**Background**

We supply teaching kits to a large education distributor, which reopens our prices every year. Its schools want a small round line-following robot for programming lessons and maze contests. Pupils aged about 11 and up will handle it, mostly without supervision, on indoor courses laid on table tops and floors.

**Goals**

- Follow a 19 mm black line on white, and recognise junctions.
- Reach at least 1.3 m/s, within 0.5 m from rest.
- Measure the travel of each side in steps of 0.5 mm or finer.
- Tell whether it has touched something at its front left or front right, and survive running into a wall at full speed.
- Show readings to the pupil without a computer.
- Run for 1 hour at an average 3 W.
- Let pupils change the cells without tools. A cell put in backwards must do no harm.

**Constraints**

- Volume: 10,000 a year.
- Size: it turns on the spot within a 110 mm circle and stands no taller than 40 mm.
- Mass: 170 g at most, ready to run.
- Supply: standard consumer NiMH cells, which schools already charge, 4.8 V nominal in total.
- Courses: panel joints may be stepped by 1 mm.
- Programming: USB-C, with the plug reachable while the robot is fully assembled.
- Add-ons: free controller pins and supply rails on a 2.54 mm grid.
- Environment: dry rooms, 10 to 35 °C, with dust and hair on the floor.
- Cost: 45 US dollars a unit ex works, without cells. We expect to be asked for less each year, so hand work and part count matter as much as purchase prices.

---

**Four cells, two motors and a board under 40 mm**

The cells come first, because they are the heaviest and bulkiest things on board. 4.8 V means four NiMH cells. AA cells weigh about 26 g each, so four take 104 g; with about 100 g for everything else, that makes 204 g against a limit of 170. AAA cells weigh 12 g each and bring the robot to about 148 g. At 0.8 Ah they hold 4.8 × 0.8 = 3.8 Wh, which is 1.3 hours at 3 W on paper.

For the drive I compare four driven wheels with two wheels and a sliding ball. Two more gearmotors at 9.5 g and two more wheels at about 3 g make roughly 173 g, which is too heavy, and they cost money. So it is two wheels on the centre line, which let the robot turn about its own middle, and a 12.7 mm acetal ball 40.4 mm behind the axle. With the ball at the rear, the front is free for line sensors, and acceleration presses the ball down.

Stacking the cells over the motors fails on height. The motors end 21 mm above the floor; a cell bay of 10.7, a board of 1.6 and a display stack of 10.5 bring that to 44 mm. Instead the two motors lie end to end across the middle, with two cells crosswise ahead of them and two behind, all under one board. The board's underside is at 21.1 mm, the display's screw heads reach 33.2, and the highest points are the wheel arches at 36. The belly hangs at 2.8 mm, clear of a 1 mm step.

**1.3 m/s from a 4.8 V pack**

At 170 g, reaching 1.3 m/s in 0.5 m takes 1.3² / (2 × 0.5) = 1.7 m/s², or 0.29 N. On a 16 mm wheel radius, shared by two wheels, that is 2.3 mN·m each. I choose a bought micro metal gearmotor, 10 × 12 mm, with a 30:1 spur gearbox. It stalls at 32 mN·m on 6 V and can hold about 8.

It turns the wheel at 900 rpm on 8 V, which is π × 0.032 × 15 = 1.5 m/s. Straight from the cells it would manage 900 × 4.8 / 8 = 540 rpm, or 0.9 m/s, so a step-up converter feeds the motors 8 V. A 75:1 gearbox on the same rail would give only 0.6 m/s. On this rail, behind bridge and fuse, the wheel stalls at about 37 mN·m. Near 1.3 m/s about 37 × (1 − 1.3/1.5) = 5 mN·m remains, still above 2.3; the rest spins up the rotors. The price is a 6 V motor run above its rating, which wears its brushes faster; their life at 8 V has to be tested.

The converter is limited to 2.5 A. Through 0.45 ohm of cells, contacts, fuse and switch that leaves 4.8 − 2.5 × 0.45 = 3.7 V. Logic and lamps can bring the draw to 3 A, which leaves 3.45 V. Under 3.5 V a supervisor stops the motors and keeps the logic alive, so two stalled motors with all lamps lit trip it, and tired cells will trip it sooner. Software must therefore ramp each start and dim the lamps. A 0.25 A resettable fuse in one lead of each motor cuts off a held wheel.

The gearbox's own bush carries the wheel. The wheel's middle is 4.5 mm beyond the end of the bush, and half the robot's weight is 0.8 N, so the bending is under 4 N·mm when it runs straight. A sideways skid, with about 0.8 N at a radius of 16 mm, can add some 13 N·mm. A magnetic disc on each rotor's rear shaft gives 12 counts a turn, or 12 × 29.86 = 358 per wheel turn and 0.28 mm per count.

**One board instead of a harness**

The cost aim rules out a wiring harness and separate battery holders. The FR4 board carries the controller, power stages, encoder sensors and line sensors; the program draws it bare. Four tinned copper leads, each bent once, rise from the motor tabs into it, and the battery contacts end in tails that are soldered into it too. Rows of 1 mm holes at 2.54 mm pitch bring out spare pins and rails. A bought 1.3 inch OLED module plugs into a socket.

Five reflectance sensors sit under the board's front edge at 0, 10.1 and 30.1 mm either side of centre. On a 19 mm line the middle one sees black while its neighbours stand at the edges, where the signal changes fastest. The outer pair sees junctions. They look down from about 20 mm, which is far for such sensors; the skirt helps by shading them.

**Mouldings that do the fastening**

At 10,000 a year, moulds pay for themselves, and a mould can form clips for nothing. The chassis, skirt, covers and hubs are ABS.

The chassis is battery box, motor channel and ball cup in one. Four keys wedge into the gap between each gearbox's front and middle plates, 0.05 mm tight at each end, so a knock on a wheel shouldn't reach the soldered leads; whether the grip survives creep is to be tested. Crush ribs grip the motor can.

To hold the motors down I could use two brackets with screws and nuts. Instead the skirt carries a saddle over each gearbox, with two hooks that snap under the channel. That saves two brackets and their screws, and fastens the skirt as well. Each barb has to spring 1.45 mm over an 11.3 mm arm that is 1.4 thick at its root: 1.5 × 1.4 × 1.45 / 11.3² = 2.4 % strain. Handbooks allow ABS about 2 % for one snap and less for repeats, and the hook's root is sharp. Before release it needs a radius and a thinner or longer arm.

The front of the skirt is also the touch sensor. Slits free two flaps in its 1.6 mm wall, each hanging on the lower 9.5 mm of the wall near the wheel arch. Infrared sensors on the board watch their tips. After about 1.6 mm a flap lies on the edge of the board, which takes the blow. Separate levers with switches would add parts and soldering.

The battery contacts are stamped from spring steel and nickel-plated. At each plus end a lug in the chassis stands 21.2 mm from the middle, while the free leaf reaches in only to 21.45. The pip of a correct cell passes under the lug; the flat end of a reversed one stops 0.25 mm short of the leaf. A transistor on the board guards against reversed supply as well, but not against one reversed cell in four; that rests on the 0.25 mm, whose tolerances have to be added up.

Each cover hooks in by two tabs and closes with a moulded spring latch. Both covers are the same piece. The tyres are silicone for grip, pressed in a simple mould and stretched over a ridge on the hub.

**Assembly and service**

Each motor gets its wheel, encoder disc and leads on the bench, so that no pressing loads a soldered joint. The motors go down into the channel, then the board goes over two pillars that pilot it before it meets the leads. Four M2 screws hold it, with nuts trapped in the bays. The contacts slide up from below and are soldered. The ball snaps in, the skirt snaps on from above, and the display is plugged in and screwed to the pillars. Cells and covers come last. Changing a motor means removing the display, the skirt and the board, and unsoldering the leads and battery contacts.

**Check against the brief**

- Turning circle 110 mm: met, 97 mm over the skirt.
- Height 40 mm: met, 36 mm, and about 0.3 more once the tyres are stretched on.
- Mass 170 g: met by estimate, 148 g with cells.
- 1.3 m/s within 0.5 m: 1.5 m/s and enough torque by calculation; to be tested.
- Travel steps of 0.5 mm: met, 0.28 mm.
- Line and junctions: spacing suits the line; reading from 20 mm up is to be tested.
- Readings without a computer: met, on the OLED display.
- Touch, left and right: to be tested. I estimate 0.4 N at a flap's tip, but a touch near its root needs more.
- Wall at full speed: to be tested.
- Unsupervised pupils: a fall from a table top isn't shown to be survived; it needs a drop test.
- One hour at 3 W: 1.3 hours on paper; to be tested with aged cells.
- Tool-free cell change: the covers open with a finger; the latch force, about 4 N by estimate, and its life are to be tested.
- Reversed cell: blocked by 0.25 mm, a small gap to hold in moulding; to be tested on first parts.
- 1 mm steps: the belly clears them while the robot stands level; dragging the ball over them is to be tested.
- USB-C: met, through a window 18.4 mm wide and 7.2 mm high at the rear; plug bodies are 12.35 × 6.5 mm at most.
- Add-on pins: partly met. Three spare pins and five rail holes keep the pitch, but their rows lie 10.5 steps apart; one must move 1.27 mm to share a grid.
- Supply: met, four AAA NiMH cells in series.
- Dust, hair and 10 to 35 °C: to be tested; nothing seals the gears or the ball's cup.
- Cost: not costed; parts, moulds and labour have to be priced against the 45 US dollars. The clips in the skirt, the missing harness, the shared left and right pieces and the bought gearmotors serve it.

One weakness stays. The mass centre lies only about 2 mm behind the axle, so hard braking rocks the robot onto its nose. Ballast at the rear would cure it, but I prefer to limit braking in software and keep the mass down. With the mass centre some 15 mm up, that limit is about 9.8 × 2 / 15 = 1.3 m/s²; if the courses need shorter stops, mass must move rearward.

design.py (build123d, millimetres) builds the pieces and their assembly, and ends with product, the parts list, where each made piece names the folder of its shop programs. Its other words: bodies: what moves as one, the first standing still; joins: how the copies of a body hold; joints: a tree, each at 0 in the pose drawn; flexible: thin and springy; stops: copies that meet at the end of a range; couples: gears, screws, belts and cables; rolls: how it runs on the floor; order: each copy with the way it comes from, and how far; show: about six seconds of the product at work; slack: loose by nature, but captive; along: threaded on before the wire is fixed; limbs: a latch, tab or flap that bends as part of its piece; yearly: how many are made in a year; spec: the ratings, loads, sizes and flows of such a product; turn: leaves its place by turning; drives: what moves each axis; tolerances: datums, sizes and fits that matter, by piece. Part 1 of 2:

FILE: design.py
"""Line-following robot. The front is toward -y, the robot's left toward +x."""

from math import acos, atan2, cos, degrees, hypot, pi, radians, sin, sqrt, tan

from build123d import *


DRAFT = 0.6  # walls along the pull
SHUT = 3  # where one mould half shuts on the other
SIDES = (1, -1)

WHEEL_R = 16
AXLE_Z = WHEEL_R
TRACK = 86
TYRE_W, TYRE_SHOULDER, TYRE_STRETCH = 6.2, 1.9, 0.35  # drawn as moulded; on its rim it stands about 0.3 higher
TREAD_RIBS, TREAD_RIB_W, TREAD_DEPTH = 80, 0.7, 0.35
RIM_R, RIM_W, RIM_WALL = 12.7, 6.6, 1.4
BEAD_W, BEAD_H = 1.6, 0.5  # ridge that keeps the tyre on
SPOKES, SPOKE_W, WINDOW_CORNER = 3, 2.4, 2.4
HUB_D, HUB_OUT, HUB_SLIT = 6.4, 5, 1
HUB_GRIP, HUB_BORE_LIMIT = 0.1, 0.035  # the D bore is this much under the shaft (3, to 0.05 less), and is held to plus or minus the limit
HUB_RELIEF_R, HUB_RELIEF_W, HUB_RELIEF_ARC = 1.7, 1.2, (-10, 52)  # a curved relief beside each corner of the D lets the slit boss spring: start and sweep

# Micro metal gearmotor: 10 x 12 face, 3 mm D shaft
MOTOR_W, MOTOR_H, MOTOR_FACE_X = 12, 10, 37.9
GEARBOX_L, CAN_L, CAP_L, CAN_WALL = 9, 15, 1.1, 0.5
PLATE_T, PLATE_AT = 0.7, (0, 5.2, 8.3)  # front faces of the three plates, behind the motor's face
POST_D, POST_AT = 2.5, (3.5, -3)
FACE_THREAD, FACE_THREADS_APART = 1.6, 9
BUSH_D, BUSH_H = 3.9, 0.6
SHAFT_D, SHAFT_FLAT, SHAFT_L = 3, 2.5, 9.27
PIN_D, PIN_ANGLE, RUN_PLAY = 1, 34, 0.04
MODULE, BACKLASH = 0.15, 0.03
MESHES = ((16, 31), (14, 33), (13, 35), (14, 34))  # pinion and wheel, from the rotor on: 29.86 to 1
FIRST_PIN, THIRD_PIN = sum(MESHES[0]) * MODULE / 2, sum(MESHES[3]) * MODULE / 2
CAP_BOSS_D, CAP_BOSS_H, REAR_SHAFT_L = 5, 1.2, 4.5
MAGNET_BORE, MAGNET_L, ARMATURE_D, ARMATURE_L = 8, 10, 7.6, 8
TAB_W, TAB_T, TAB_L, TABS_APART, TAB_EYE, TAB_EYE_AT = 1.5, 0.3, 1.5, 7, 0.7, 0.8
MOTOR_L = GEARBOX_L + CAN_L
DISC_D, DISC_T, DISC_AT, DISC_GRIP = 7.65, 2, 27, 0.015  # encoder disc with its poles round the rim
LEAD_D, LEAD_BEND, LEAD_IN, LEAD_Y, LEAD_TOP = 0.6, 1, 0.7, 5, 23.8
LEAD_X = MOTOR_FACE_X - MOTOR_L - TAB_EYE_AT

# Main board
BOARD_Z, BOARD_T = 21.1, 1.6
BOARD_TOP = BOARD_Z + BOARD_T
BOARD_R, BOARD_W, BOARD_REAR, BOARD_CORNER = 45, 66, 41.1, 1.3
NOTCH_X, NOTCH_FRONT, NOTCH_REAR = 27.5, -11.4, 10.3
GRID, PIN_HOLE, MOUNT_HOLE, TAIL_HOLE, LEAD_HOLE, BUZZER_HOLE = 2.54, 1, 2.2, 1.5, 1.4, 0.9
LEAD_HOLE_X = LEAD_X + 0.25  # a lead can stray only away from its fence, so its hole has the room on that side
SPARE_HOLES = [(-30.1, -22.6), (-30.1, -15), (30.1, -22.6), (-30.1, 29.2), (30.1, 29.2), (-7.62, -18.5), (0, -18.5), (7.62, -18.5)]
# Rows of expansion holes: first hole, step, count
HEADERS = {
    "debug": ((-12.5 * GRID, 9.5 * GRID), (0, -GRID), 6),
    "ground": ((12.5 * GRID, -7.5 * GRID), (0, GRID), 3),
    "spare pins": ((11.5 * GRID, -7.5 * GRID), (0, GRID), 3),
    "switch": ((12.5 * GRID, 5 * GRID), (0, GRID), 3),
    "rails": ((11.5 * GRID, 5 * GRID), (0, GRID), 5),
    "lamp chain": ((14.6, -32.3), (GRID, 0), 2),
    "battery": ((-13.3, 39.6), (-GRID, 0), 2),
}
LINE_SENSORS = [(30.1, -28.6), (10.1, -40.6), (0, -42), (-10.1, -40.6), (-30.1, -28.6)]  # left to right, looking down
BUMP_SENSOR, BUMP_SENSOR_ANGLE = (5, -40.7), 17
SLOT_LAMPS, BUZZER_AT, BUZZER_PITCH = [(-17.5, 9.1), (13.4, 9.1)], (6.5, 8.6), 4
SCREW_D, SCREW_L, SCREW_HEAD, SCREW_X = 2, 6, (4, 1.6), 6 * GRID  # M2
NUT_AF, NUT_H, NUT_SEAT = 4, 1.6, 19

# Display: 1.3 inch OLED module on a seven-pin 2.54 mm header
DISPLAY_PINS, DISPLAY_Y = 7, -13
SOCKET_W, SOCKET_H, SOCKET_TAIL, HEADER_H, HEADER_PIN, HEADER_PIN_L = 2.5, 5, 3, 2.5, 0.64, 4
CARRIER_W, CARRIER_L, CARRIER_T, CARRIER_EDGE, CARRIER_HOLE, CARRIER_HOLE_IN = 35.4, 33.5, 1.2, 2, 3, 2.5
GLASS_W, GLASS_L, GLASS_T, GLASS_AT = 34.5, 23, 1.6, 3.2

# Two pillars of the chassis pilot the board, in a hole and a slot, and carry the display at its rear holes
PILLARS = [(s * (CARRIER_W / 2 - CARRIER_HOLE_IN), DISPLAY_Y - CARRIER_EDGE + CARRIER_L - CARRIER_HOLE_IN) for s in SIDES]
PILLAR_HOLE, PILLAR_SLOT, PILLAR_PLAY, PILLAR_LEAD = 5, 5.5, 0.15, 0.3
PILLAR_TOP = BOARD_TOP + SOCKET_H + HEADER_H
PILLAR_CORE_D, PILLAR_CORE_Z = 2.6, 23
TAPPING_D, TAPPING_L, TAPPING_HEAD, TAPPING_PILOT, TAPPING_DEPTH = 2.2, 6.5, (4.2, 1.8), 1.75, 6.2

# Cells: AAA, IEC R03. The two bays mirror about FRAME_Y; "out" sizes count from there
CELL_D, CELL_L, CELL_Z, CELL_ROOM = 10.3, 44.3, 9.8, 10.7
PIP_D, PIP_H = 3.7, 1.2
FRAME_Y, BAY_MID, CELL_PITCH = 2.25, 20.75, 10.9
CELL_OUT = (BAY_MID - CELL_PITCH / 2, BAY_MID + CELL_PITCH / 2)
CELLS_Y = sorted(FRAME_Y + s * out for s in SIDES for out in CELL_OUT)
PLUS_ENDS = (1, -1, 1, -1)  # the way along x that each cell's pip points, from the front
BAYS_Y = [FRAME_Y - BAY_MID, FRAME_Y + BAY_MID]

# Chassis
BELLY_Z, BELLY_R, FRAME_PARTING = 2.8, 7, 15.2
FRAME_X, FRAME_OUT, FRAME_EDGE = 27.6, 33.4, 0.8
BAY_X, BAY_IN, BAY_OUT, MIDDLE_OUT = 25.8, 9.75, 31.85, 8.35
WALL, RIB = 1.5, 1.2
CHANNEL_Y, CHANNEL_TOP = MOTOR_W / 2 + 0.1, 19
CHANNEL_FLOOR = AXLE_Z - MOTOR_H / 2
CHANNEL_Z, CHANNEL_OUT = CHANNEL_FLOOR - WALL, 7.55
CHANNEL_PARTING = CHANNEL_Z + WALL / 2
KEY_Y, KEY_TOP, KEY_LEAD, KEY_GRIP = 5.1, 17, 0.4, 0.05  # four keys wedge between a gearbox's front and middle plates, and hold it both ways
CRUSH_D, CRUSH_X, CRUSH_TOP, CRUSH_GRIP = 1.2, (17, 27), 17.5, 0.08  # four crush ribs grip a motor's can
BACKSTOP_H, BACKSTOP_GAP = 2.2, 0.15  # backs the end cap up against a knock on the wheel
FENCE_Y, FENCE_TOP = 4.4, 19.5  # each motor lead is laid upright against a fence
GUIDE_X, GUIDE_Y = (34.4, 35.7), 9.4
WINDOW_X, WINDOW_WALL = 4, 1.3
BRIDGE_OUT, BRIDGE_Z, BRIDGE_NOTCH_X, BRIDGE_NOTCH_OUT = 3, (4.5, 6), 2.5, 1.9
EJECTOR_D, EJECTOR_X, EJECTOR_DEPTH = 4.1, (9, 30.8), 0.1
POST_X, POST_Z, POST_LEAD, LEAF_GAP, LEAF_GAP_TOP = (23.3, 24.75), 7.3, 0.4, 5.6, 12.9
SHELF_TOP, NECK_PLAY = 16.8, 0.2  # a shelf ties each slotted rib to the wall, stops the contacts and guides their necks
# A lug over each leaf meets the cell's rim after 1.3 of the leaf's travel at most; at plus it keeps a flat end off the leaf
LUG_W, LUG_LEAD, MINUS_LUG_X, PLUS_LUG_X = 3, 0.5, 22.75, 21.2
BOSS_D, CRADLE_Z = 7.2, 13.2
TAB_X, TAB_SLOT_W, BAIL_W, BAIL_Z = 15.5, 6.4, 8.4, (4.9, 6.2)
USB_RELIEF_X, USB_RELIEF_H = (2.2, 5.6), 1.6  # clears the legs of the USB socket
WEB_W, WEB_OUT, WEB_Z = 11, 29.9, 14.2  # the wall steps inward above each bail

# Caster: 1/2 inch ball
BALL_D, BALL_Y, BALL_PLAY = 12.7, 40.4, 0.15
CUP_R, CUP_LIP_Z, CUP_WALL, CUP_DRAFT, CUP_REAR = BALL_D / 2 + BALL_PLAY, 3.9, 1.05, 2, 45.9
CUP_GAP_X, CUP_WEB_X, CUP_WEB_Y = 3.3, 7.1, 37.6
ROOF_Z, ROOF_REAR = (11.3, 14.2), 44

# Battery cover
COVER_X, COVER_T, COVER_IN, COVER_OUT, COVER_EDGE_Z = 25.7, 1.4, 8.4, 31.75, 6.9
COVER_BEND_OUT, COVER_CORNER, COVER_ROUND = 26.3, 0.9, 0.6
COVER_TAB_W, COVER_TAB_OUT, COVER_TAB_Z = 6, (31, 33.2), (6.3, 7.4)
LOOP_W, LOOP_T, LOOP_R, LOOP_OUT, LOOP_Z = 7.6, 1.4, 2.1, 5.95, 12.5  # the latch's spring, which lets go at about 4 N
LOOP_ROOT_OUT, LOOP_CATCH_OUT, CATCH_Z = 8.2, 2.3, BRIDGE_Z[1] + 0.2
FINGER_W, FINGER_OUT, FINGER_Z = 4, 1, (3.2, 4.3)
SCALLOP_R, DISH_R, DISH_DEPTH, DISH_ANGLE = 6.9, 11, 0.5, 49

# Battery contacts
STRIP_T, STRIP_R = 0.2, 1
LEAF_W, FOLD_Z, FOLD_FLAT, CREST_Z, LEAF_TIP, LEAF_TIP_ANGLE = 5.2, 6.25, 0.3, 10.5, 1, 45  # 4.6 N/mm, and elastic over 1.9
LEAF_PRELOAD = 0.7  # presses on any cell from 43.5 to 44.5; drawn free, into the cell
WING_W, WING_Z, NECK_W, NECK_TOP = 8.8, (8.8, FRAME_PARTING), 2.2, 19.9
TAIL_W, TAIL_TOP, TAIL_POINT, TAIL_TAPER = 1.2, 23.9, 0.5, 0.8
SPUR_W, SPUR_Z, SPUR_ANGLE, SPUR_L = 1.4, 14, 18, 3.5  # two spurs press the plate to the wall and bite into the rib; drawn free, 0.2 into it
CONTACT_X = BAY_X
TAIL_X = CONTACT_X - STRIP_T / 2

# Bumper skirt
SKIRT_R, SKIRT_WALL, SKIRT_Z, SKIRT_TOP, SKIRT_ROLL, SKIRT_DRAFT = 48.5, 1.6, 6, 29, 6, 1
SKIRT_EDGE, TAIL_RISE, TAIL_RISE_Y = 0.6, 5, 26
RING_R, RING_OUT, REBATE_R, REBATE_X, REBATE_DEPTH = 40, 44.6, 42, 34, 0.5
RING_PARTING = SKIRT_TOP - 1
ARCH_R, WELL_R, WELL_X, WELL_WALL_X, WELL_CORNER = 20, 18.2, 37.6, 35.9, 2
ARCH_X, ARCH_FOOT_X, ARCH_KNEE, ARCH_LEAN = 44.7, 43.7, 10, 2.2
ARCH_BLEND, ARCH_FOOT_ROUND, FLAP_TIP_ROUND = 2, 0.8, 0.5
RING_PADS, RING_PAD_D, RING_PAD_Z = ((34.6, -23.6), (35.4, 22.4)), 3, 27.1  # the ejector pins push on four pads under the ring
FLAP_R, FLAP_TOP, FLAP_SLIT_Y, FLAP_SLIT_W, FLAP_ROOT_Z, FLAP_GAP = 45.6, 26.2, -20.9, 1.2, 15.5, 1.9
TONGUE_R, TONGUE_ANGLE, DIP_ANGLE, DIP_Z = 46.3, 18.5, 30.5, 19
NUB_ANGLE, NUB_W, NUB_R, NUB_Z = 12.2, 1, 45.7, 23.2
USB_WINDOW_W, USB_WINDOW_Z, USB_WINDOW_R, USB_LINTEL_Z = 18.4, 20.5, 45.1, 27.7
SADDLE_X, SADDLE_Y, SADDLE_Z = 27.9, 9.4, (AXLE_Z + MOTOR_H / 2, 22.6)
SADDLE_PARTING = sum(SADDLE_Z) / 2
SADDLE_RIBS_Y, SADDLE_RIB_TOP = (-8.6, 0, 8.6), 28
HOOK_X, HOOK_W, HOOK_Y, HOOK_Z, HOOK_ROUND = 31.1, 5.8, CHANNEL_OUT + 0.1, SKIRT_Z, 2  # a hook reaches down to the hem, which gives its barb a long lead-in
HOOK_T = (1.4, 1)  # at the root and at the tip
BARB_W, BARB_Y, BARB_Z = 3, 6.1, CHANNEL_Z + 0.18  # drawn free, 0.1 into the channel's edge
BARB_SLOPE = 0.45  # the barb's face falls by this toward its tip, so that the sprung hook draws the saddle onto the gearbox


def rect(x0, x1, y0, y1, corner=0):
    with BuildSketch() as plan:
        with Locations(((x0 + x1) / 2, (y0 + y1) / 2)):
            Rectangle(abs(x1 - x0), abs(y1 - y0))
        if corner:
            fillet(plan.vertices(), corner)
    return plan.sketch


def disc(d, x=0, y=0):
    with BuildSketch() as plan:
        with Locations((x, y)):
            Circle(d / 2)
    return plan.sketch


def outline(*points):
    """A face through the points; a point with a third number rounds its corner."""
    with BuildSketch() as shape:
        with BuildLine():
            Polyline(*(p[:2] for p in points), close=True)
        make_face()
        for p in (p for p in points if len(p) == 3):
            fillet(shape.vertices().sort_by_distance(p[:2])[0], p[2])
    return shape.sketch


def bay_rect(side, x0, x1, out0, out1):
    """A rectangle in the rear (1) or front (-1) half of the battery frame."""
    return rect(x0, x1, FRAME_Y + side * out0, FRAME_Y + side * out1)


def lean(height, angle=DRAFT):
    return height * tan(radians(angle))


def pad(plan, z, *ends, draft=DRAFT, mode=Mode.ADD):
    """Extrudes a plan from height z to each end, narrowing by the draft."""
    for end in ends:
        solid = Solid.extrude(Pos(0, 0, z) * plan.face(), (0, 0, end - z))
        if draft:
            walls = solid.faces() - solid.faces().filter_by(Axis.Z)
            solid = solid.draft(walls, Plane((0, 0, z), z_dir=(0, 0, end - z)), draft)
        add(solid, mode=mode)


def pocket(plan, z, *ends, draft=DRAFT):
    """Cuts a plan from height z to each end, widening by the draft."""
    pad(plan, z, *ends, draft=-draft, mode=Mode.SUBTRACT)


def across(profile, x0, x1, mode=Mode.ADD):
    """Extrudes a (y, z) profile from x0 to x1."""
    return extrude(Plane.YZ.offset(x0) * profile, amount=x1 - x0, dir=(1, 0, 0), mode=mode)


def along(profile, y0, y1, mode=Mode.ADD):
    """Extrudes an (x, z) profile from y0 to y1."""
    return extrude(Plane.XZ.offset(-y0) * profile, amount=y1 - y0, dir=(0, 1, 0), mode=mode)


# ---------------------------------------------------------------- chassis


def tab_slots():
    """The room above the four bails, in which the covers' tabs lie."""
    with BuildPart() as slots:
        for side in SIDES:
            for x in (TAB_X, -TAB_X):
                pad(bay_rect(side, x - TAB_SLOT_W / 2, x + TAB_SLOT_W / 2, BAY_OUT, FRAME_OUT + 0.4), BAIL_Z[1], BOARD_TOP, draft=-SHUT)
    return slots.part


def cup_line(r):
    """Points on a caster finger at radius r from the ball's centre: lip, belly and equator."""
    drop = BALL_D / 2 - CUP_LIP_Z
    return [(sqrt(r * r - h * h), BALL_D / 2 - h) for h in (drop, drop / 2, 0)]


def cup_body(r, top):
    """The bowl that the caster's fingers are cut from, about the ball's upright axis."""
    lip, belly, equator = cup_line(r)
    with BuildPart() as bowl:
        with BuildSketch(Plane.XZ.offset(-BALL_Y)):
            with BuildLine():
                ThreePointArc(lip, belly, equator)
                Polyline(equator, (r + lean(top - BALL_D / 2, CUP_DRAFT), top), (0, top), (0, CUP_LIP_Z), lip)
            make_face()
        revolve(axis=Axis((0, BALL_Y, 0), (0, 0, 1)))
    return bowl.part


def cup_windows():
    """The room inside the two caster fingers, open to the top beside the roof."""
    with BuildPart() as windows:
        for side in SIDES:
            pad(rect(side * CUP_GAP_X, side * 2 * CUP_R, FRAME_Y + FRAME_OUT + 0.1, BALL_Y + 2 * CUP_R), CUP_LIP_Z, BOARD_TOP, draft=-SHUT)
        add(cup_body(CUP_R, BOARD_TOP), mode=Mode.INTERSECT)
    return windows.part


def bridge_window():
    """The window between the bays, above the latch bridge."""
    with BuildPart() as window:
        pad(rect(-WINDOW_X, WINDOW_X, FRAME_Y - MIDDLE_OUT, FRAME_Y + MIDDLE_OUT), BRIDGE_Z[1], BOARD_TOP, draft=-DRAFT)
    return window.part


def frame_half(end):
    """The battery frame, filled, from its parting down to the belly or up to the board."""
    with BuildPart() as half:
        pad(rect(-FRAME_X, FRAME_X, FRAME_Y - FRAME_OUT, FRAME_Y + FRAME_OUT), FRAME_PARTING, end)
        if end < FRAME_PARTING:
            fillet(half.edges().group_by(Axis.Z)[0].filter_by(Axis.X), BELLY_R)
        fillet(half.edges().filter_by(lambda e: abs(e.center().X) > BAY_X and min(abs(e.center().Z - z) for z in (FRAME_PARTING, BOARD_Z)) > 0.1), FRAME_EDGE)
    return half.part


def motor_seat():
    """The keys, crush ribs and lead fences on the channel's walls, for the left motor."""
    middle, front = MOTOR_FACE_X - PLATE_AT[1] - KEY_GRIP, MOTOR_FACE_X - PLATE_T + KEY_GRIP
    crush_y = MOTOR_W / 2 - CRUSH_GRIP + CRUSH_D / 2 - lean(AXLE_Z - CHANNEL_FLOOR)
    fence = LEAD_X - LEAD_D / 2
    with BuildPart() as seat:
        for s in SIDES:
            for face, way in ((middle, 1), (front, -1)):
                with BuildPart(mode=Mode.PRIVATE) as key:
                    pad(rect(face, face + way * RIB, s * KEY_Y, s * (CHANNEL_Y + 0.5)), CHANNEL_FLOOR, KEY_TOP)
                    chamfer(key.edges().group_by(Axis.Z)[-1].sort_by(Axis.X)[::way][0], 2 * KEY_LEAD, KEY_LEAD,
                            reference=key.faces().sort_by(Axis.X)[::way][0])
                add(key.part)
            for x in CRUSH_X:
                pad(disc(CRUSH_D, x, s * crush_y), CHANNEL_FLOOR, CRUSH_TOP)
            pad(rect(fence - RIB, fence, s * FENCE_Y, s * (CHANNEL_Y + 0.5)), CHANNEL_FLOOR, FENCE_TOP)
    return seat.part


def contact_seat(end):
    """The slotted rib at one end of the front or rear bay, with its shelf, as (x, z)."""
    thin = lean(FRAME_PARTING - POST_Z)
    points = [(POST_X[0], FRAME_PARTING), (POST_X[0] + thin, POST_Z), (POST_X[1] - thin - POST_LEAD, POST_Z), (POST_X[1] - thin, POST_Z + 2 * POST_LEAD),
              (POST_X[1], FRAME_PARTING), (BAY_X + 0.5, FRAME_PARTING), (BAY_X + 0.5, SHELF_TOP), (POST_X[0] + lean(SHELF_TOP - FRAME_PARTING), SHELF_TOP)]
    return outline(*((end * x, z) for x, z in points))


def cell_lug(face, y):
    """The stop for one end of a cell, with its face at x = face and a lead-in below."""
    end = 1 if face > 0 else -1
    with BuildPart() as lug:
        pad(rect(face, end * (POST_X[1] - 0.3), y - LUG_W / 2, y + LUG_W / 2), FRAME_PARTING, LEAF_GAP_TOP, SHELF_TOP)
        chamfer(lug.edges().group_by(Axis.Z)[0].sort_by(Axis.X)[::end][0], LUG_LEAD)
    return lug.part


def pillar():
    """Cored from the bay, with a pilot hole for the display's screw."""
    foot = PILLAR_HOLE - PILLAR_PLAY + 2 * lean(BOARD_Z - FRAME_PARTING)
    with BuildPart() as part:
        pad(disc(foot), FRAME_PARTING, PILLAR_TOP)
        prism(disc(TAPPING_PILOT), PILLAR_TOP, PILLAR_TOP - TAPPING_DEPTH, Mode.SUBTRACT)
        chamfer(part.edges().group_by(Axis.Z)[-1], PILLAR_LEAD)
    return part.part


def make_chassis():
    top, low = BOARD_Z, BELLY_Z - 1
    belly = FRAME_OUT - lean(FRAME_PARTING - BELLY_Z)
    with BuildPart() as chassis:
        # battery frame with rounded edges, and a bay at each end
        add([frame_half(BELLY_Z), frame_half(top)])
        for s in SIDES:
            for x in (TAB_X, -TAB_X):  # bails for the covers' tabs
                foot = [(x - BAIL_W / 2 - 1, CELL_Z), (x - TAB_SLOT_W / 2, BAIL_Z[0]), (x + TAB_SLOT_W / 2, BAIL_Z[0]), (x + BAIL_W / 2 + 1, CELL_Z)]
                along(outline(*foot), FRAME_Y + s * BAY_OUT, FRAME_Y + s * belly)
            pocket(bay_rect(s, -BAY_X, BAY_X, BAY_IN, BAY_OUT), FRAME_PARTING, low, top)
            pocket(bay_rect(s, -BAY_X, BAY_X, MIDDLE_OUT - 0.1, BAY_IN + 1), BELLY_Z + COVER_T, low, draft=2 * SHUT)  # the cover's seat
        # motor channel, with a guide rib beside each of the skirt's hooks
        for s in SIDES:
            pad(rect(s * (BAY_X + 0.5), s * MOTOR_FACE_X, -CHANNEL_OUT, CHANNEL_OUT), FRAME_PARTING, CHANNEL_Z, CHANNEL_TOP)
            pad(rect(s * GUIDE_X[0], s * GUIDE_X[1], -GUIDE_Y, GUIDE_Y), FRAME_PARTING, CHANNEL_Z, CHANNEL_TOP)
        pocket(rect(-MOTOR_FACE_X - 1, MOTOR_FACE_X + 1, -CHANNEL_Y, CHANNEL_Y), CHANNEL_FLOOR, top)
        for s in SIDES:
            inner = s * (WINDOW_X + WINDOW_WALL)
            pocket(rect(inner, s * BAY_X, FRAME_Y - MIDDLE_OUT, FRAME_Y + MIDDLE_OUT), CHANNEL_Z, low)
            pocket(rect(inner, s * BAY_X, CHANNEL_OUT, FRAME_Y + MIDDLE_OUT), CHANNEL_Z, top)  # light slot
            backstop = MOTOR_FACE_X - MOTOR_L - BACKSTOP_GAP
            pad(rect(s * (backstop - WALL), s * backstop, -CHANNEL_Y - 0.5, CHANNEL_Y + 0.5), CHANNEL_FLOOR, CHANNEL_FLOOR + BACKSTOP_H)
            for x in EJECTOR_X:
                pad(disc(EJECTOR_D, s * x), CHANNEL_Z, CHANNEL_Z + EJECTOR_DEPTH, draft=0, mode=Mode.SUBTRACT)
        with PolarLocations(0, 2):
            add(motor_seat())
        # window for the two latches, and the bridge that they catch on
        add(bridge_window(), mode=Mode.SUBTRACT)
        pocket(rect(-WINDOW_X, WINDOW_X, FRAME_Y - MIDDLE_OUT, FRAME_Y + MIDDLE_OUT), BRIDGE_Z[1], low)
        pad(rect(-WINDOW_X - 0.5, WINDOW_X + 0.5, FRAME_Y - BRIDGE_OUT, FRAME_Y + BRIDGE_OUT), BRIDGE_Z[1], BRIDGE_Z[0])
        for s in SIDES:
            pocket(bay_rect(s, -BRIDGE_NOTCH_X, BRIDGE_NOTCH_X, BRIDGE_NOTCH_OUT, BRIDGE_OUT + 1), BRIDGE_Z[1], low)
        # in each bay: slotted ribs for the contacts, cradles for the cells and bosses for the nuts
        for s in SIDES:
            y = FRAME_Y + s * BAY_MID
            for end in SIDES:
                x = end * SCREW_X
                along(contact_seat(end), FRAME_Y + s * (BAY_IN - 0.5), FRAME_Y + s * (BAY_OUT + 0.5))
                pad(bay_rect(s, x - RIB / 2, x + RIB / 2, BAY_IN - 0.5, WEB_OUT + 0.5), FRAME_PARTING, CRADLE_Z, top)
                pad(bay_rect(s, end * TAB_X - WEB_W / 2, end * TAB_X + WEB_W / 2, WEB_OUT, BAY_OUT + 0.5), FRAME_PARTING, WEB_Z, top)
                pad(disc(BOSS_D, x, y), FRAME_PARTING, top)
                for out in CELL_OUT:
                    pocket(bay_rect(s, end * (POST_X[0] - 0.5), end * (POST_X[1] + 0.5), out - LEAF_GAP / 2, out + LEAF_GAP / 2), LEAF_GAP_TOP, low)
                    across(disc(CELL_ROOM, FRAME_Y + s * out, CELL_Z), x - RIB, x + RIB, Mode.SUBTRACT)
                with BuildSketch(mode=Mode.PRIVATE) as nut:
                    with Locations((x, y)):
                        RegularPolygon(NUT_AF / 2 + 0.05, 6, major_radius=False)
                pocket(nut.sketch, NUT_SEAT, CRADLE_Z - 1)
                pad(disc(MOUNT_HOLE + 0.1, x, y), NUT_SEAT, top, draft=0, mode=Mode.SUBTRACT)
        for x, y in TAILS:
            end, half = 1 if x > 0 else -1, (NECK_W + NECK_PLAY) / 2
            pocket(rect(end * POST_X[1], end * BAY_X, y - half, y + half), FRAME_PARTING, SHELF_TOP)
        for y, plus in zip(CELLS_Y, PLUS_ENDS):
            add([cell_lug(plus * PLUS_LUG_X, y), cell_lug(-plus * MINUS_LUG_X, y)])
        add(tab_slots(), mode=Mode.SUBTRACT)
        # pillars for the board and the display, on the rear cradles
        with Locations(*PILLARS):
            add(pillar())
        for x, y in PILLARS:
            pocket(disc(PILLAR_CORE_D, x, y), PILLAR_CORE_Z, CRADLE_Z - 1)
        # caster cup: two fingers on webs, and a ribbed roof that the ball bears on
        wall_y = FRAME_Y + BAY_OUT + 0.5
        with BuildPart(mode=Mode.PRIVATE) as fingers:
            for s in SIDES:
                pad(rect(s * (CUP_GAP_X + 0.5), s * 2 * CUP_R, wall_y + 1, CUP_REAR + 0.1), FRAME_PARTING, CUP_LIP_Z)
            add(cup_body(CUP_R + CUP_WALL, FRAME_PARTING), mode=Mode.INTERSECT)
        add(fingers.part)
        for s in SIDES:
            pad(rect(s * (CUP_GAP_X + 1), s * CUP_WEB_X, wall_y - 0.3, CUP_WEB_Y), FRAME_PARTING, BALL_D / 2 - 1)
        pad(rect(-CUP_GAP_X, CUP_GAP_X, wall_y, ROOF_REAR), ROOF_Z[1], ROOF_Z[0])
        pad(rect(-RIB / 2, RIB / 2, wall_y, BOARD_REAR - 0.5), ROOF_Z[1], top)
        add(cup_windows(), mode=Mode.SUBTRACT)
        for s in SIDES:
            pocket(bay_rect(1, s * USB_RELIEF_X[0], s * USB_RELIEF_X[1], BAY_OUT - 1, FRAME_OUT + 1), top - USB_RELIEF_H, top, draft=2 * SHUT)
        with Locations((0, BALL_Y, BALL_D / 2 - BALL_PLAY + 0.03)):
            Sphere(CUP_R - 0.03, rotation=(0, 0, 90), mode=Mode.SUBTRACT)
    return chassis.part


# ---------------------------------------------------------------- battery cover, as the rear one lies about FRAME_Y


def loop_profile(inset):
    """The latch loop, filled: its outside, or a line that far inside it."""
    r, free = LOOP_R - inset, LOOP_CATCH_OUT + inset
    with BuildSketch() as loop:
        with BuildLine():
            ThreePointArc((LOOP_OUT - r, LOOP_Z), (LOOP_OUT, LOOP_Z + r), (LOOP_OUT + r, LOOP_Z))
            Polyline((LOOP_OUT + r, LOOP_Z), (LOOP_ROOT_OUT - inset, BELLY_Z), (free, BELLY_Z), (free, CATCH_Z), (LOOP_OUT - r, LOOP_Z))
        make_face()
    return loop.sketch


def loop_width():
    """The latch narrows toward its top."""
    with BuildPart() as width:
        top = LOOP_Z + LOOP_R + 1
        narrow = LOOP_W / 2 - lean(top - BELLY_Z, CUP_DRAFT + 0.5)
        along(outline((-LOOP_W / 2, BELLY_Z), (LOOP_W / 2, BELLY_Z), (narrow, top), (-narrow, top)), 0, COVER_IN + 1)
    return width.part


def belly_profile(r):
    """The side view of the frame's underside, filled, at radius r about the outer cell."""
    return outline((0, CELL_Z - r), (COVER_BEND_OUT + r, CELL_Z - r, r), (COVER_BEND_OUT + r, FRAME_PARTING), (0, FRAME_PARTING))


def make_cover():
    with BuildPart() as cover:
        across(belly_profile(BELLY_R), -COVER_X, COVER_X)
        pad(rect(-COVER_X, COVER_X, COVER_IN, 2 * COVER_OUT, COVER_CORNER), BELLY_Z, FRAME_PARTING, draft=0, mode=Mode.INTERSECT)
        fillet(cover.edges().filter_by(lambda e: e.center().Z < BELLY_Z + 0.01 and e.center().Y < COVER_IN + 0.01), COVER_ROUND)
        across(belly_profile(BELLY_R - COVER_T), -COVER_X, COVER_X, Mode.SUBTRACT)
        pad(rect(-COVER_X, COVER_X, 0, COVER_OUT, COVER_ROUND), BELLY_Z, COVER_EDGE_Z, draft=0, mode=Mode.INTERSECT)
        for x in (TAB_X, -TAB_X):
            across(outline((COVER_TAB_OUT[0], COVER_TAB_Z[0]), (COVER_TAB_OUT[1], COVER_TAB_Z[0]), (COVER_TAB_OUT[1], COVER_TAB_Z[1], 0.5), (COVER_TAB_OUT[0], COVER_TAB_Z[1])),
                   x - COVER_TAB_W / 2, x + COVER_TAB_W / 2)
        with Locations((0, BALL_Y - FRAME_Y, BALL_D / 2)):
            Sphere(SCALLOP_R, rotation=(0, 0, 90), mode=Mode.SUBTRACT)  # clears the ball
        out, down = polar(BELLY_R + DISH_R - DISH_DEPTH, DISH_ANGLE - 90)
        with Locations((0, COVER_BEND_OUT + out, CELL_Z + down)):
            Sphere(DISH_R, rotation=(0, 0, 90), mode=Mode.SUBTRACT)
        # spring latch: a loop whose free leg stands on the bridge, and a finger tab that frees it
        with BuildPart(mode=Mode.PRIVATE) as latch:
            across(loop_profile(0), -LOOP_W, LOOP_W)
            across(rect(LOOP_ROOT_OUT - LOOP_T / 2, COVER_IN + COVER_CORNER, BELLY_Z, BELLY_Z + COVER_T), -LOOP_W, LOOP_W)
            across(loop_profile(LOOP_T), -LOOP_W, LOOP_W, Mode.SUBTRACT)
            across(rect(0, LOOP_OUT, BELLY_Z, CATCH_Z), -LOOP_W, LOOP_W, Mode.SUBTRACT)
            add(loop_width(), mode=Mode.INTERSECT)
            fillet(latch.edges().filter_by(Axis.X).group_by(Axis.Z)[0].sort_by(Axis.Y)[0], LOOP_T - 0.2)
        add(latch.part)
        across(outline((FINGER_OUT, FINGER_Z[0], 0.3), (LOOP_CATCH_OUT + LOOP_T, FINGER_Z[0], 0.3), (LOOP_CATCH_OUT + LOOP_T, CATCH_Z), (LOOP_CATCH_OUT, CATCH_Z),
                       (LOOP_CATCH_OUT, FINGER_Z[1]), (FINGER_OUT, FINGER_Z[1])), -FINGER_W / 2, FINGER_W / 2)
    return cover.part


# ---------------------------------------------------------------- bumper skirt


def skirt_profile(inset, top=None):
    """Half the section of the skirt's outside, or of a face that far inside it; with top, the wall runs on straight."""
    foot, high = SKIRT_R - inset, top or SKIRT_TOP - inset
    corner = (foot - lean(high - SKIRT_Z, SKIRT_DRAFT), high)
    return outline((0, SKIRT_Z), (foot, SKIRT_Z), corner if top else (*corner, SKIRT_ROLL - inset), (0, high))


def hem_profile(lift=0):
    """All below the skirt's lower edge, which rises toward the tail."""
    far, z = 2 * SKIRT_R, SKIRT_Z + lift
    slope = TAIL_RISE / (SKIRT_R - TAIL_RISE_Y)
    return outline((-far, -far), (far, -far), (far, z + slope * (far - TAIL_RISE_Y)), (TAIL_RISE_Y, z, 30), (-far, z))


def wheel_wells():
    """The room for the two wheels, open below and outward."""
    foot = WELL_R + lean(AXLE_Z)
    with BuildPart() as wells:
        with BuildSketch(mode=Mode.PRIVATE) as arch:
            with BuildLine():
                ThreePointArc((-WELL_R, AXLE_Z), (0, AXLE_Z + WELL_R), (WELL_R, AXLE_Z))
                Polyline((WELL_R, AXLE_Z), (foot, 0), (-foot, 0), (-WELL_R, AXLE_Z))
            make_face()
        across(arch.sketch, WELL_X - 1, 2 * SKIRT_R)
        high = AXLE_Z + ARCH_R
        along(outline((WELL_X, 0), (2 * SKIRT_R, 0), (2 * SKIRT_R, high), (WELL_X + lean(high), high)), -ARCH_R, ARCH_R, Mode.INTERSECT)
        mirror(about=Plane.YZ)
    return wells.part


def arch_sides():
    """All that lies outboard of the two arches' flat faces, which tuck in at the foot."""
    high, low = AXLE_Z + ARCH_R + 1, 2 * SKIRT_Z - ARCH_KNEE
    with BuildPart() as sides:
        along(outline((2 * ARCH_FOOT_X - ARCH_X, low), (ARCH_X, ARCH_KNEE), (ARCH_X + lean(high - ARCH_KNEE, ARCH_LEAN), high), (2 * SKIRT_R, high), (2 * SKIRT_R, low)), -SKIRT_R, SKIRT_R)
        pad(rect(RING_R, SKIRT_R + 3, -ARCH_R - 2, ARCH_R + 2), high, 0, draft=-SHUT, mode=Mode.INTERSECT)
        mirror(about=Plane.YZ)
    return sides.part


def skirt_room():
    """The room inside the skirt, between the walls of the wheel wells."""
    high = AXLE_Z + ARCH_R + 1
    with BuildPart() as room:
        revolve(Plane.YZ * skirt_profile(SKIRT_WALL), Axis.Z)
        pad(disc(2 * RING_R), SKIRT_TOP - SKIRT_ROLL, high, draft=0)
        for s in SIDES:
            pad(rect(s * WELL_WALL_X, s * 2 * SKIRT_R, -ARCH_R, ARCH_R, WELL_CORNER), RING_PARTING, 0, high, mode=Mode.SUBTRACT)
    return room.part


def plug_room():
    """The room for the USB plug under the ring."""
    with BuildPart() as room:
        pad(rect(-USB_WINDOW_W / 2, USB_WINDOW_W / 2, RING_R - 2, SKIRT_R), USB_WINDOW_Z, USB_LINTEL_Z)
        pad(disc(2 * USB_WINDOW_R), USB_WINDOW_Z, USB_LINTEL_Z, draft=0, mode=Mode.INTERSECT)
    return room.part


def barb_windows():
    """The room above the four barbs, open through the saddles."""
    rise = SADDLE_Z[1] - BARB_Z
    with BuildPart() as windows:
        for s in SIDES:
            low = rect(HOOK_X - BARB_W / 2, HOOK_X + BARB_W / 2, s * BARB_Y, s * (HOOK_Y + 0.15))
            wide = BARB_W / 2 + lean(rise, CUP_DRAFT + 0.2)
            high = rect(HOOK_X - wide, HOOK_X + wide, s * (BARB_Y - lean(rise, SHUT)), s * (HOOK_Y + 0.15 + lean(rise)))
            loft([Pos(0, 0, BARB_Z) * low, Pos(0, 0, SADDLE_Z[1]) * high], ruled=True)
            across(outline((s * BARB_Y, BARB_Z), (s * BARB_Y, BARB_Z - BARB_SLOPE), (s * (HOOK_Y + 0.1), BARB_Z)), HOOK_X - BARB_W / 2, HOOK_X + BARB_W / 2)
        mirror(about=Plane.YZ)
    return windows.part


def sector(r, a0, a1):
    """The plan outside radius r, between two angles that count from straight ahead toward +x."""
    at = lambda radius, a: (radius * sin(radians(a)), -radius * cos(radians(a)))
    with BuildSketch() as plan:
        with BuildLine():
            ThreePointArc(at(r, a0), at(r, (a0 + a1) / 2), at(r, a1))
            Polyline(at(r, a1), at(2 * r, a1), at(2 * r, (a0 + a1) / 2), at(2 * r, a0), at(r, a0))
        make_face()
    return plan.sketch


def motor_clip():
    """The saddle over the left gearbox, with its ribs and two hooks."""
    with BuildPart() as clip:
        pad(rect(SADDLE_X, WELL_WALL_X + 0.5, -SADDLE_Y, SADDLE_Y), SADDLE_PARTING, *SADDLE_Z)
        back = [(WELL_WALL_X + 0.5, SADDLE_PARTING), (WELL_WALL_X + 0.5, RING_PARTING)]
        along(outline((WELL_WALL_X - lean(RING_PARTING - SADDLE_PARTING), SADDLE_PARTING), *back, (WELL_WALL_X, RING_PARTING)), 0.05 - SADDLE_Y, SADDLE_Y - 0.05)
        for y in SADDLE_RIBS_Y:
            pad(rect(SADDLE_X + 0.2, WELL_WALL_X + 0.5, y - RIB / 2, y + RIB / 2), SADDLE_Z[1], SADDLE_RIB_TOP)
        along(outline((SADDLE_X, SADDLE_Z[1] + 0.8), (WELL_WALL_X - 1, SADDLE_RIB_TOP), (SADDLE_X, SADDLE_RIB_TOP)), -SADDLE_Y, SADDLE_Y, Mode.SUBTRACT)
        for s in SIDES:
            with BuildPart(mode=Mode.PRIVATE) as arm:
                loft([Pos(0, 0, z) * rect(HOOK_X - HOOK_W / 2 + inset, HOOK_X + HOOK_W / 2 - inset, s * (HOOK_Y + inset), s * (HOOK_Y + inset + t))
                      for z, inset, t in zip((SADDLE_Z[0], HOOK_Z), (0, lean(SADDLE_Z[0] - HOOK_Z)), HOOK_T)], ruled=True)
                fillet(arm.faces().sort_by(Axis.Z)[0].edges().filter_by(Axis.Y), HOOK_ROUND)
            add(arm.part)
            barb = [(BARB_Y, BARB_Z), (BARB_Y, BARB_Z - BARB_SLOPE - 0.3), (HOOK_Y + 0.2, HOOK_Z + 0.2), (HOOK_Y + 0.6, HOOK_Z + 0.2), (HOOK_Y + 0.6, BARB_Z)]
            across(outline(*((s * y, z) for y, z in barb)), HOOK_X - BARB_W / 2, HOOK_X + BARB_W / 2)
    return clip.part


def make_skirt():
    high = AXLE_Z + ARCH_R + 1
    slit_front, slit_rear = FLAP_SLIT_Y - FLAP_SLIT_W / 2, FLAP_SLIT_Y + FLAP_SLIT_W / 2
    with BuildPart() as skirt:
        # ring with a rolled top, blended into an arch over each wheel
        revolve(Plane.YZ * skirt_profile(0), Axis.Z)
        with BuildPart(mode=Mode.PRIVATE) as arches:
            for s in SIDES:
                across(disc(2 * ARCH_R, 0, AXLE_Z), s * SADDLE_X, s * SKIRT_R)
            revolve(Plane.YZ * skirt_profile(0, high), Axis.Z, mode=Mode.INTERSECT)
        add(arches.part)
        arch_edges = lambda: skirt.edges().filter_by(lambda e: all(abs(hypot((e @ t).Y, (e @ t).Z - AXLE_Z) - ARCH_R) < 0.02 for t in (0, 0.5, 1)))
        fillet(arch_edges().filter_by(lambda e: e.center().Z < SKIRT_TOP + 0.1), ARCH_BLEND)
        across(hem_profile(), -2 * SKIRT_R, 2 * SKIRT_R, Mode.SUBTRACT)
        fillet(skirt.edges().filter_by(lambda e: e.bounding_box().max.Z < AXLE_Z and hypot(e.center().X, e.center().Y) > SKIRT_R - 0.2), SKIRT_EDGE)
        with BuildPart(mode=Mode.PRIVATE) as rebate:
            pad(disc(2 * REBATE_R), SKIRT_TOP, SKIRT_TOP - REBATE_DEPTH, draft=30)
            pad(rect(-REBATE_X, REBATE_X, -SKIRT_R, SKIRT_R), SKIRT_TOP, SKIRT_TOP - REBATE_DEPTH, draft=30, mode=Mode.INTERSECT)
        add(rebate.part, mode=Mode.SUBTRACT)
        for cut in (arch_sides(), skirt_room(), wheel_wells()):
            add(cut, mode=Mode.SUBTRACT)
        feet = skirt.edges().filter_by(GeomType.LINE).filter_by_position(Axis.Z, SKIRT_Z + 1, ARCH_KNEE - 1)
        fillet(feet.filter_by(lambda e: abs(e.center().X) > ARCH_FOOT_X and abs(e.center().Y) < WELL_R + 0.2), ARCH_FOOT_ROUND)
        for x, y in RING_PADS:
            for s in SIDES:
                pad(disc(RING_PAD_D, s * x, y), RING_PARTING, RING_PAD_Z, draft=SHUT)
        # the two bumper flaps, free at the top and the tip, and down to their roots at the rear
        with BuildPart(mode=Mode.PRIVATE) as slits:
            pad(disc(4 * SKIRT_R), SKIRT_TOP - SKIRT_ROLL, high, draft=0)
            pad(disc(2 * RING_OUT), SKIRT_TOP - SKIRT_ROLL, high, draft=0, mode=Mode.SUBTRACT)
            pad(sector(FLAP_R, -90, 90), SKIRT_TOP - SKIRT_ROLL, FLAP_TOP, draft=0, mode=Mode.SUBTRACT)
            pad(sector(RING_OUT, -DIP_ANGLE, DIP_ANGLE), SKIRT_TOP - SKIRT_ROLL, FLAP_TOP, draft=0)
            pad(sector(TONGUE_R, -DIP_ANGLE, DIP_ANGLE), SKIRT_TOP - SKIRT_ROLL, FLAP_TOP, draft=0, mode=Mode.SUBTRACT)
            split(bisect_by=Plane.XZ.offset(-FLAP_SLIT_Y), keep=Keep.TOP)
        add(slits.part, mode=Mode.SUBTRACT)
        with BuildPart(mode=Mode.PRIVATE) as gaps:
            pad(rect(-SKIRT_R, SKIRT_R, slit_front, slit_rear), FLAP_ROOT_Z, high, draft=-DRAFT)
            fillet(gaps.edges().group_by(Axis.Z)[0].filter_by(Axis.X), FLAP_SLIT_W / 2 - 0.05)  # no notch at the flap's root
            pad(rect(-FLAP_GAP / 2, FLAP_GAP / 2, -SKIRT_R - 1, -RING_R), SKIRT_Z, high, draft=-DRAFT)
            for s in SIDES:
                pad(sector(RING_R, s * TONGUE_ANGLE, s * DIP_ANGLE), DIP_Z, high, draft=-2 * SHUT)
            pad(disc(2 * RING_OUT), SKIRT_Z, high, draft=0, mode=Mode.SUBTRACT)
        add(gaps.part, mode=Mode.SUBTRACT)
        fillet(skirt.edges().filter_by(lambda e: all(abs((e @ t).X) < FLAP_GAP and (e @ t).Y < -TONGUE_R - 0.8 for t in (0, 1))), FLAP_TIP_ROUND)
        for s in SIDES:
            nub = Rot(0, 0, s * NUB_ANGLE) * rect(-NUB_W / 2, NUB_W / 2, -TONGUE_R - 0.5, -NUB_R)
            pad(nub, NUB_Z, FLAP_TOP, draft=0)
        # window for the USB plug, under a flat lintel
        with BuildPart(mode=Mode.PRIVATE) as lintel:
            pad(disc(2 * USB_WINDOW_R), USB_LINTEL_Z, SKIRT_TOP, draft=0)
            pad(disc(2 * REBATE_R + 0.4), USB_LINTEL_Z, SKIRT_TOP, draft=0, mode=Mode.SUBTRACT)
            pad(rect(-USB_WINDOW_W / 2 - 1, USB_WINDOW_W / 2 + 1, 0, SKIRT_R), USB_LINTEL_Z, SKIRT_TOP, draft=0, mode=Mode.INTERSECT)
        add(lintel.part)
        add(plug_room(), mode=Mode.SUBTRACT)
        with BuildPart(mode=Mode.PRIVATE) as window:
            pad(rect(-USB_WINDOW_W / 2, USB_WINDOW_W / 2, RING_R, SKIRT_R + 1), USB_WINDOW_Z, high, draft=-SHUT)
            pad(disc(2 * USB_WINDOW_R), USB_WINDOW_Z, high, draft=0, mode=Mode.SUBTRACT)
            with BuildSketch(mode=Mode.PRIVATE) as ledge:
                Circle(REBATE_R + 0.2)
                add(rect(-USB_WINDOW_W / 2, USB_WINDOW_W / 2, 0, SKIRT_R), mode=Mode.INTERSECT)
            pad(ledge.sketch, USB_LINTEL_Z, high, draft=0)
        add(window.part, mode=Mode.SUBTRACT)
        # motor clips; the walls of the wells straddle the channel
        pocket(rect(-WELL_X - 2, WELL_X + 2, -HOOK_Y, HOOK_Y), SADDLE_Z[0], 0)
        with PolarLocations(0, 2):
            add(motor_clip())
        add(barb_windows(), mode=Mode.SUBTRACT)
    return skirt.part


# ---------------------------------------------------------------- wheel, about z with +z outward and -y toward the floor


def d_section(d, flat):
    with BuildSketch() as section:
        Circle(d / 2)
        with Locations((0, flat)):
            Rectangle(d, d, mode=Mode.SUBTRACT)
    return section.sketch

def make_hub():
    half = RIM_W / 2
    with BuildSketch() as windows:
        Circle(RIM_R - RIM_WALL)
        Circle(HUB_D / 2 + 0.1, mode=Mode.SUBTRACT)
        with PolarLocations(RIM_R / 2, SPOKES, start_angle=90):
            Rectangle(RIM_R, SPOKE_W, mode=Mode.SUBTRACT)
        fillet(windows.vertices().filter_by(lambda v: hypot(v.X, v.Y) > HUB_D), WINDOW_CORNER)
        fillet(windows.vertices().filter_by(lambda v: hypot(v.X, v.Y) < HUB_D), WINDOW_CORNER / 2)
    with BuildSketch() as reliefs:
        with BuildLine(mode=Mode.PRIVATE) as middle:
            CenterArc((0, 0), HUB_RELIEF_R, *HUB_RELIEF_ARC)
        SlotArc(middle.wire(), HUB_RELIEF_W)
        mirror(about=Plane.YZ)
    with BuildPart() as hub:
        edge = RIM_R - lean(half)
        rim = [(RIM_R + BEAD_H, BEAD_W / 2 - 0.3), (RIM_R, BEAD_W / 2), (edge, half, 0.3)]
        revolve(Plane.XZ * outline((0, -half), *((p[0], -p[1], *p[2:]) for p in rim[::-1]), *rim, (HUB_D / 2, half), (HUB_D / 2 - lean(HUB_OUT - half), HUB_OUT, 0.6), (0, HUB_OUT)), Axis.Z)
        for window in windows.faces():
            pocket(window, 0, -half, half)
        prism(d_section(SHAFT_D - HUB_GRIP, SHAFT_FLAT - HUB_GRIP), -half, HUB_OUT, Mode.SUBTRACT)
        for relief in reliefs.faces():
            prism(relief, -half, HUB_OUT, Mode.SUBTRACT)
        pad(disc(SHAFT_D + 0.6), -half, -half + 0.9, draft=45, mode=Mode.SUBTRACT)  # leads the shaft in
        pocket(rect(-HUB_SLIT / 2, HUB_SLIT / 2, -HUB_D / 2 - 1, -SHAFT_D / 4), 0, -half, HUB_OUT)
    return hub.part


def make_tyre():
    half, seat = TYRE_W / 2, RIM_R - TYRE_STRETCH
    section = lambda r, low: outline((low, -half), (r, -half, TYRE_SHOULDER), (r, half, TYRE_SHOULDER), (low, half))
    with BuildPart() as tyre:
        revolve(Plane.XZ * section(WHEEL_R, seat), Axis.Z)
        with BuildPart(mode=Mode.PRIVATE) as grooves:
            with BuildSketch():
                with PolarLocations(WHEEL_R, TREAD_RIBS, start_angle=180 / TREAD_RIBS):
                    Rectangle(2 * TYRE_SHOULDER + 1, 2 * pi * WHEEL_R / TREAD_RIBS - TREAD_RIB_W)
            extrude(amount=half - 0.15, both=True)
            revolve(Plane.XZ * section(WHEEL_R - TREAD_DEPTH, seat), Axis.Z, mode=Mode.SUBTRACT)
        add(grooves.part, mode=Mode.SUBTRACT)
        revolve(Plane.XZ * outline((seat, -BEAD_W / 2 - 0.1), (seat + BEAD_H, 0.3 - BEAD_W / 2), (seat + BEAD_H, BEAD_W / 2 - 0.3), (seat, BEAD_W / 2 + 0.1)), Axis.Z, mode=Mode.SUBTRACT)
    return tyre.part


def make_ball():
    with BuildPart() as ball:
        Sphere(BALL_D / 2)
    return ball.part


# ---------------------------------------------------------------- gearmotor, a bought unit with its face at z = 0 and its shaft toward +z


def polar(r, angle):
    return (r * cos(radians(angle)), r * sin(radians(angle)))


def gear(teeth, toward, gap=False):
    """An involute spur gear with a tooth, or a gap, pointing at the angle toward."""
    pitch = teeth * MODULE / 2
    base, root, tip = pitch * cos(radians(20)), pitch - 1.25 * MODULE, pitch + MODULE
    involute = lambda r: tan(acos(min(base / r, 1))) - acos(min(base / r, 1))
    half = lambda r: degrees((pi * MODULE - BACKLASH) / 4 / pitch + involute(pitch) - involute(r))
    with BuildSketch() as wheel:
        with BuildLine():
            for k in range(teeth):
                a = toward + (k + gap / 2) * 360 / teeth
                for s in SIDES:
                    ThreePointArc(*(polar(r, a + s * half(r)) for r in (root, pitch, tip)))
                Line(polar(tip, a - half(tip)), polar(tip, a + half(tip)))
                Line(polar(root, a + half(root)), polar(root, a + 360 / teeth - half(root)))
        make_face()
    return wheel.sketch


def prism(plan, z0, z1, mode=Mode.ADD):
    pad(plan, z0, z1, draft=0, mode=mode)


def can_section(inset=0):
    with BuildSketch() as section:
        Circle(MOTOR_W / 2 - inset)
        Rectangle(MOTOR_W, MOTOR_H - 2 * inset, mode=Mode.INTERSECT)
    return section.sketch


def make_gearbox():
    with BuildPart() as box:
        for at in PLATE_AT:
            prism(rect(-MOTOR_W / 2, MOTOR_W / 2, -MOTOR_H / 2, MOTOR_H / 2, 0.6), -at, -at - PLATE_T)
        prism(disc(BUSH_D), 0, BUSH_H)
        prism(disc(SHAFT_D + RUN_PLAY), BUSH_H, -PLATE_T, Mode.SUBTRACT)
        prism(disc(PIN_D + RUN_PLAY), -PLATE_AT[1], -GEARBOX_L, Mode.SUBTRACT)
        prism(disc(MODULE * (MESHES[1][0] + 4), *polar(FIRST_PIN, PIN_ANGLE)), -PLATE_AT[1], -PLATE_AT[1] - PLATE_T, Mode.SUBTRACT)
        prism(disc(PIN_D, *polar(FIRST_PIN, PIN_ANGLE)), 0, -GEARBOX_L)
        prism(disc(PIN_D, *polar(-THIRD_PIN, PIN_ANGLE)), 0, -PLATE_AT[1])
        for s in SIDES:
            prism(disc(POST_D, s * POST_AT[0], s * POST_AT[1]), 0, -GEARBOX_L)
            prism(disc(FACE_THREAD, s * FACE_THREADS_APART / 2), 0, -PLATE_T, Mode.SUBTRACT)
    return box.part


def make_can():
    with BuildPart() as can:
        prism(can_section(), -GEARBOX_L, CAP_L - MOTOR_L)
        prism(can_section(CAN_WALL), -GEARBOX_L - CAN_WALL, CAP_L - MOTOR_L, Mode.SUBTRACT)
        prism(disc(PIN_D + RUN_PLAY), -GEARBOX_L, -GEARBOX_L - CAN_WALL, Mode.SUBTRACT)
    return can.part


def make_magnet():
    with BuildPart() as magnet:
        prism(can_section(CAN_WALL), -GEARBOX_L - 1, -GEARBOX_L - 1 - MAGNET_L)
        prism(disc(MAGNET_BORE), -GEARBOX_L, -MOTOR_L, Mode.SUBTRACT)
        split(bisect_by=Plane.YZ.offset(MAGNET_BORE / 4))
    return magnet.part


def make_end_cap():
    with BuildPart() as cap:
        prism(can_section(), CAP_L - MOTOR_L, -MOTOR_L)
        prism(disc(CAP_BOSS_D), -MOTOR_L, -MOTOR_L - CAP_BOSS_H)
        prism(disc(PIN_D + RUN_PLAY), CAP_L - MOTOR_L, -MOTOR_L - CAP_BOSS_H, Mode.SUBTRACT)
    return cap.part


def make_motor_tab():
    with BuildPart() as tab:
        across(outline((-TAB_W / 2, -MOTOR_L), (-TAB_W / 2, -MOTOR_L - TAB_L, 0.4), (TAB_W / 2, -MOTOR_L - TAB_L, 0.4), (TAB_W / 2, -MOTOR_L)), (TABS_APART - TAB_T) / 2, (TABS_APART + TAB_T) / 2)
        across(disc(TAB_EYE, 0, -MOTOR_L - TAB_EYE_AT), 0, MOTOR_W, Mode.SUBTRACT)
    return tab.part


def make_rotor():
    front = -GEARBOX_L - 2
    with BuildSketch() as stack:
        Circle(ARMATURE_D / 2)
        with PolarLocations(ARMATURE_D / 2, 3):
            Rectangle(3, 1, mode=Mode.SUBTRACT)
    with BuildPart() as rotor:
        prism(gear(MESHES[0][0], PIN_ANGLE), -6.7, 0.05 - PLATE_AT[2])
        prism(disc(PIN_D), -6.7, -MOTOR_L - CAP_BOSS_H - REAR_SHAFT_L)
        prism(stack.sketch, front, front - ARMATURE_L)
        prism(disc(ARMATURE_D - 1.6), front + 1, front - ARMATURE_L - 1)  # windings
        prism(disc(2), front, CAP_L - MOTOR_L + 0.05)  # commutator
    return rotor.part


def cluster(mesh, toward, wheel_z, pinion_z):
    """The wheel of one mesh and the pinion of the next, in one piece."""
    with BuildPart() as part:
        prism(gear(MESHES[mesh][1], toward[0], gap=True), *wheel_z)
        prism(gear(MESHES[mesh + 1][0], toward[1]), *pinion_z)
        prism(disc(PIN_D + RUN_PLAY), 0, -GEARBOX_L, Mode.SUBTRACT)
    return part.part


def make_first_gear():
    return cluster(0, (PIN_ANGLE + 180, PIN_ANGLE + 180), (-8.2, -7.2), (-7.2, -3.9))


def make_second_gear():
    return cluster(1, (PIN_ANGLE, PIN_ANGLE + 180), (-5.1, -4), (-4, -2.5))


def make_third_gear():
    return cluster(2, (PIN_ANGLE, PIN_ANGLE), (-3.7, -2.6), (-2.6, -0.8))


def make_output_shaft():
    with BuildPart() as shaft:
        prism(gear(MESHES[3][1], PIN_ANGLE + 180, gap=True), -2.4, -PLATE_T - 0.05)
        prism(disc(PIN_D), -2.4, -PLATE_AT[1] - PLATE_T)
        prism(disc(SHAFT_D), -PLATE_T - 0.05, BUSH_H + 0.5)
        prism(d_section(SHAFT_D, SHAFT_FLAT), BUSH_H + 0.5, SHAFT_L)
        chamfer(shaft.edges().group_by(Axis.Z)[-1], 0.3)
    return shaft.part


def make_encoder_disc():
    with BuildPart() as magnet:
        prism(disc(DISC_D), -DISC_AT, -DISC_AT - DISC_T)
        prism(disc(PIN_D - DISC_GRIP), -DISC_AT, -DISC_AT - DISC_T, Mode.SUBTRACT)
    return magnet.part


def make_motor_lead():
    """From the tab's eye along +y, then up through the board."""
    with BuildPart() as lead:
        with BuildLine() as path:
            FilletPolyline((0, TABS_APART / 2 - LEAD_IN, 0), (0, LEAD_Y, 0), (0, LEAD_Y, LEAD_TOP - AXLE_Z), radius=LEAD_BEND)
        with BuildSketch(Plane(path.line @ 0, z_dir=path.line % 0)):
            Circle(LEAD_D / 2)
        sweep()
    return lead.part


# ---------------------------------------------------------------- battery contacts: the back at x = 0, the leaf toward +x

LEAF_RISE = (CONTACT_X - CELL_L / 2 + LEAF_PRELOAD - 2 * (STRIP_R + STRIP_T) - FOLD_FLAT, CREST_Z - FOLD_Z)
LEAF_ANGLE, LEAF_L = round(degrees(atan2(LEAF_RISE[1], LEAF_RISE[0]))), round(hypot(*LEAF_RISE), 1)
LEAF_BENDS = ((90, FOLD_FLAT), (LEAF_ANGLE, LEAF_L), (LEAF_TIP_ANGLE, LEAF_TIP))  # each bend, and the flat after it


def strip_profile(root, bends):
    """A tongue that leaves the plate downward at height root, through bends with a flat after each."""
    with BuildSketch() as profile:
        with BuildLine():
            point, way = Vector(STRIP_T / 2, root), Vector(0, -1)
            for angle, flat in bends:
                bend = JernArc(point, way, STRIP_R + STRIP_T / 2, angle)
                way = bend % 1
                point = Line(bend @ 1, bend @ 1 + way * flat) @ 1
        trace(line_width=STRIP_T)
    return profile.sketch


def plate_points(cells, foot, spur_foot):
    """The corners of a contact's plate as (y, z): a leg down to foot behind each cell, a spur at each side, and a pointed solder tail."""
    wing, leg, slit = cells[-1] + WING_W / 2, cells[-1] + LEAF_W / 2, SPUR_Z + 0.3
    side = [(leg - LEAF_W, WING_Z[0], 0.3), (leg - LEAF_W, foot)] if len(cells) > 1 else []
    side += [(leg, foot), (leg, slit, 0.15), (wing - SPUR_W, slit, 0.15), (wing - SPUR_W, spur_foot), (wing, spur_foot), (wing, WING_Z[1], 0.5),
             (NECK_W / 2, WING_Z[1], 0.1), (NECK_W / 2, NECK_TOP, 0.5), (TAIL_W / 2, NECK_TOP + TAIL_TAPER, 0.5), (TAIL_W / 2, TAIL_TOP - TAIL_TAPER, 0.5),
             (TAIL_POINT / 2, TAIL_TOP, 0.15)]
    return side + [(-p[0], *p[1:]) for p in side[::-1]]


SINGLE, DOUBLE = (0,), (-CELL_PITCH / 2, CELL_PITCH / 2)


def contact(cells):
    with BuildPart() as part:
        across(outline(*plate_points(cells, FOLD_Z, SPUR_Z)), 0, STRIP_T)
        for y in cells:
            along(strip_profile(FOLD_Z, LEAF_BENDS), y - LEAF_W / 2, y + LEAF_W / 2)
        for s in SIDES:
            wing = s * (cells[-1] + WING_W / 2)
            along(strip_profile(SPUR_Z, [(SPUR_ANGLE, SPUR_L)]), wing, wing - s * SPUR_W)
    return part.part


def make_single_contact():
    return contact(SINGLE)


def make_double_contact():
    return contact(DOUBLE)
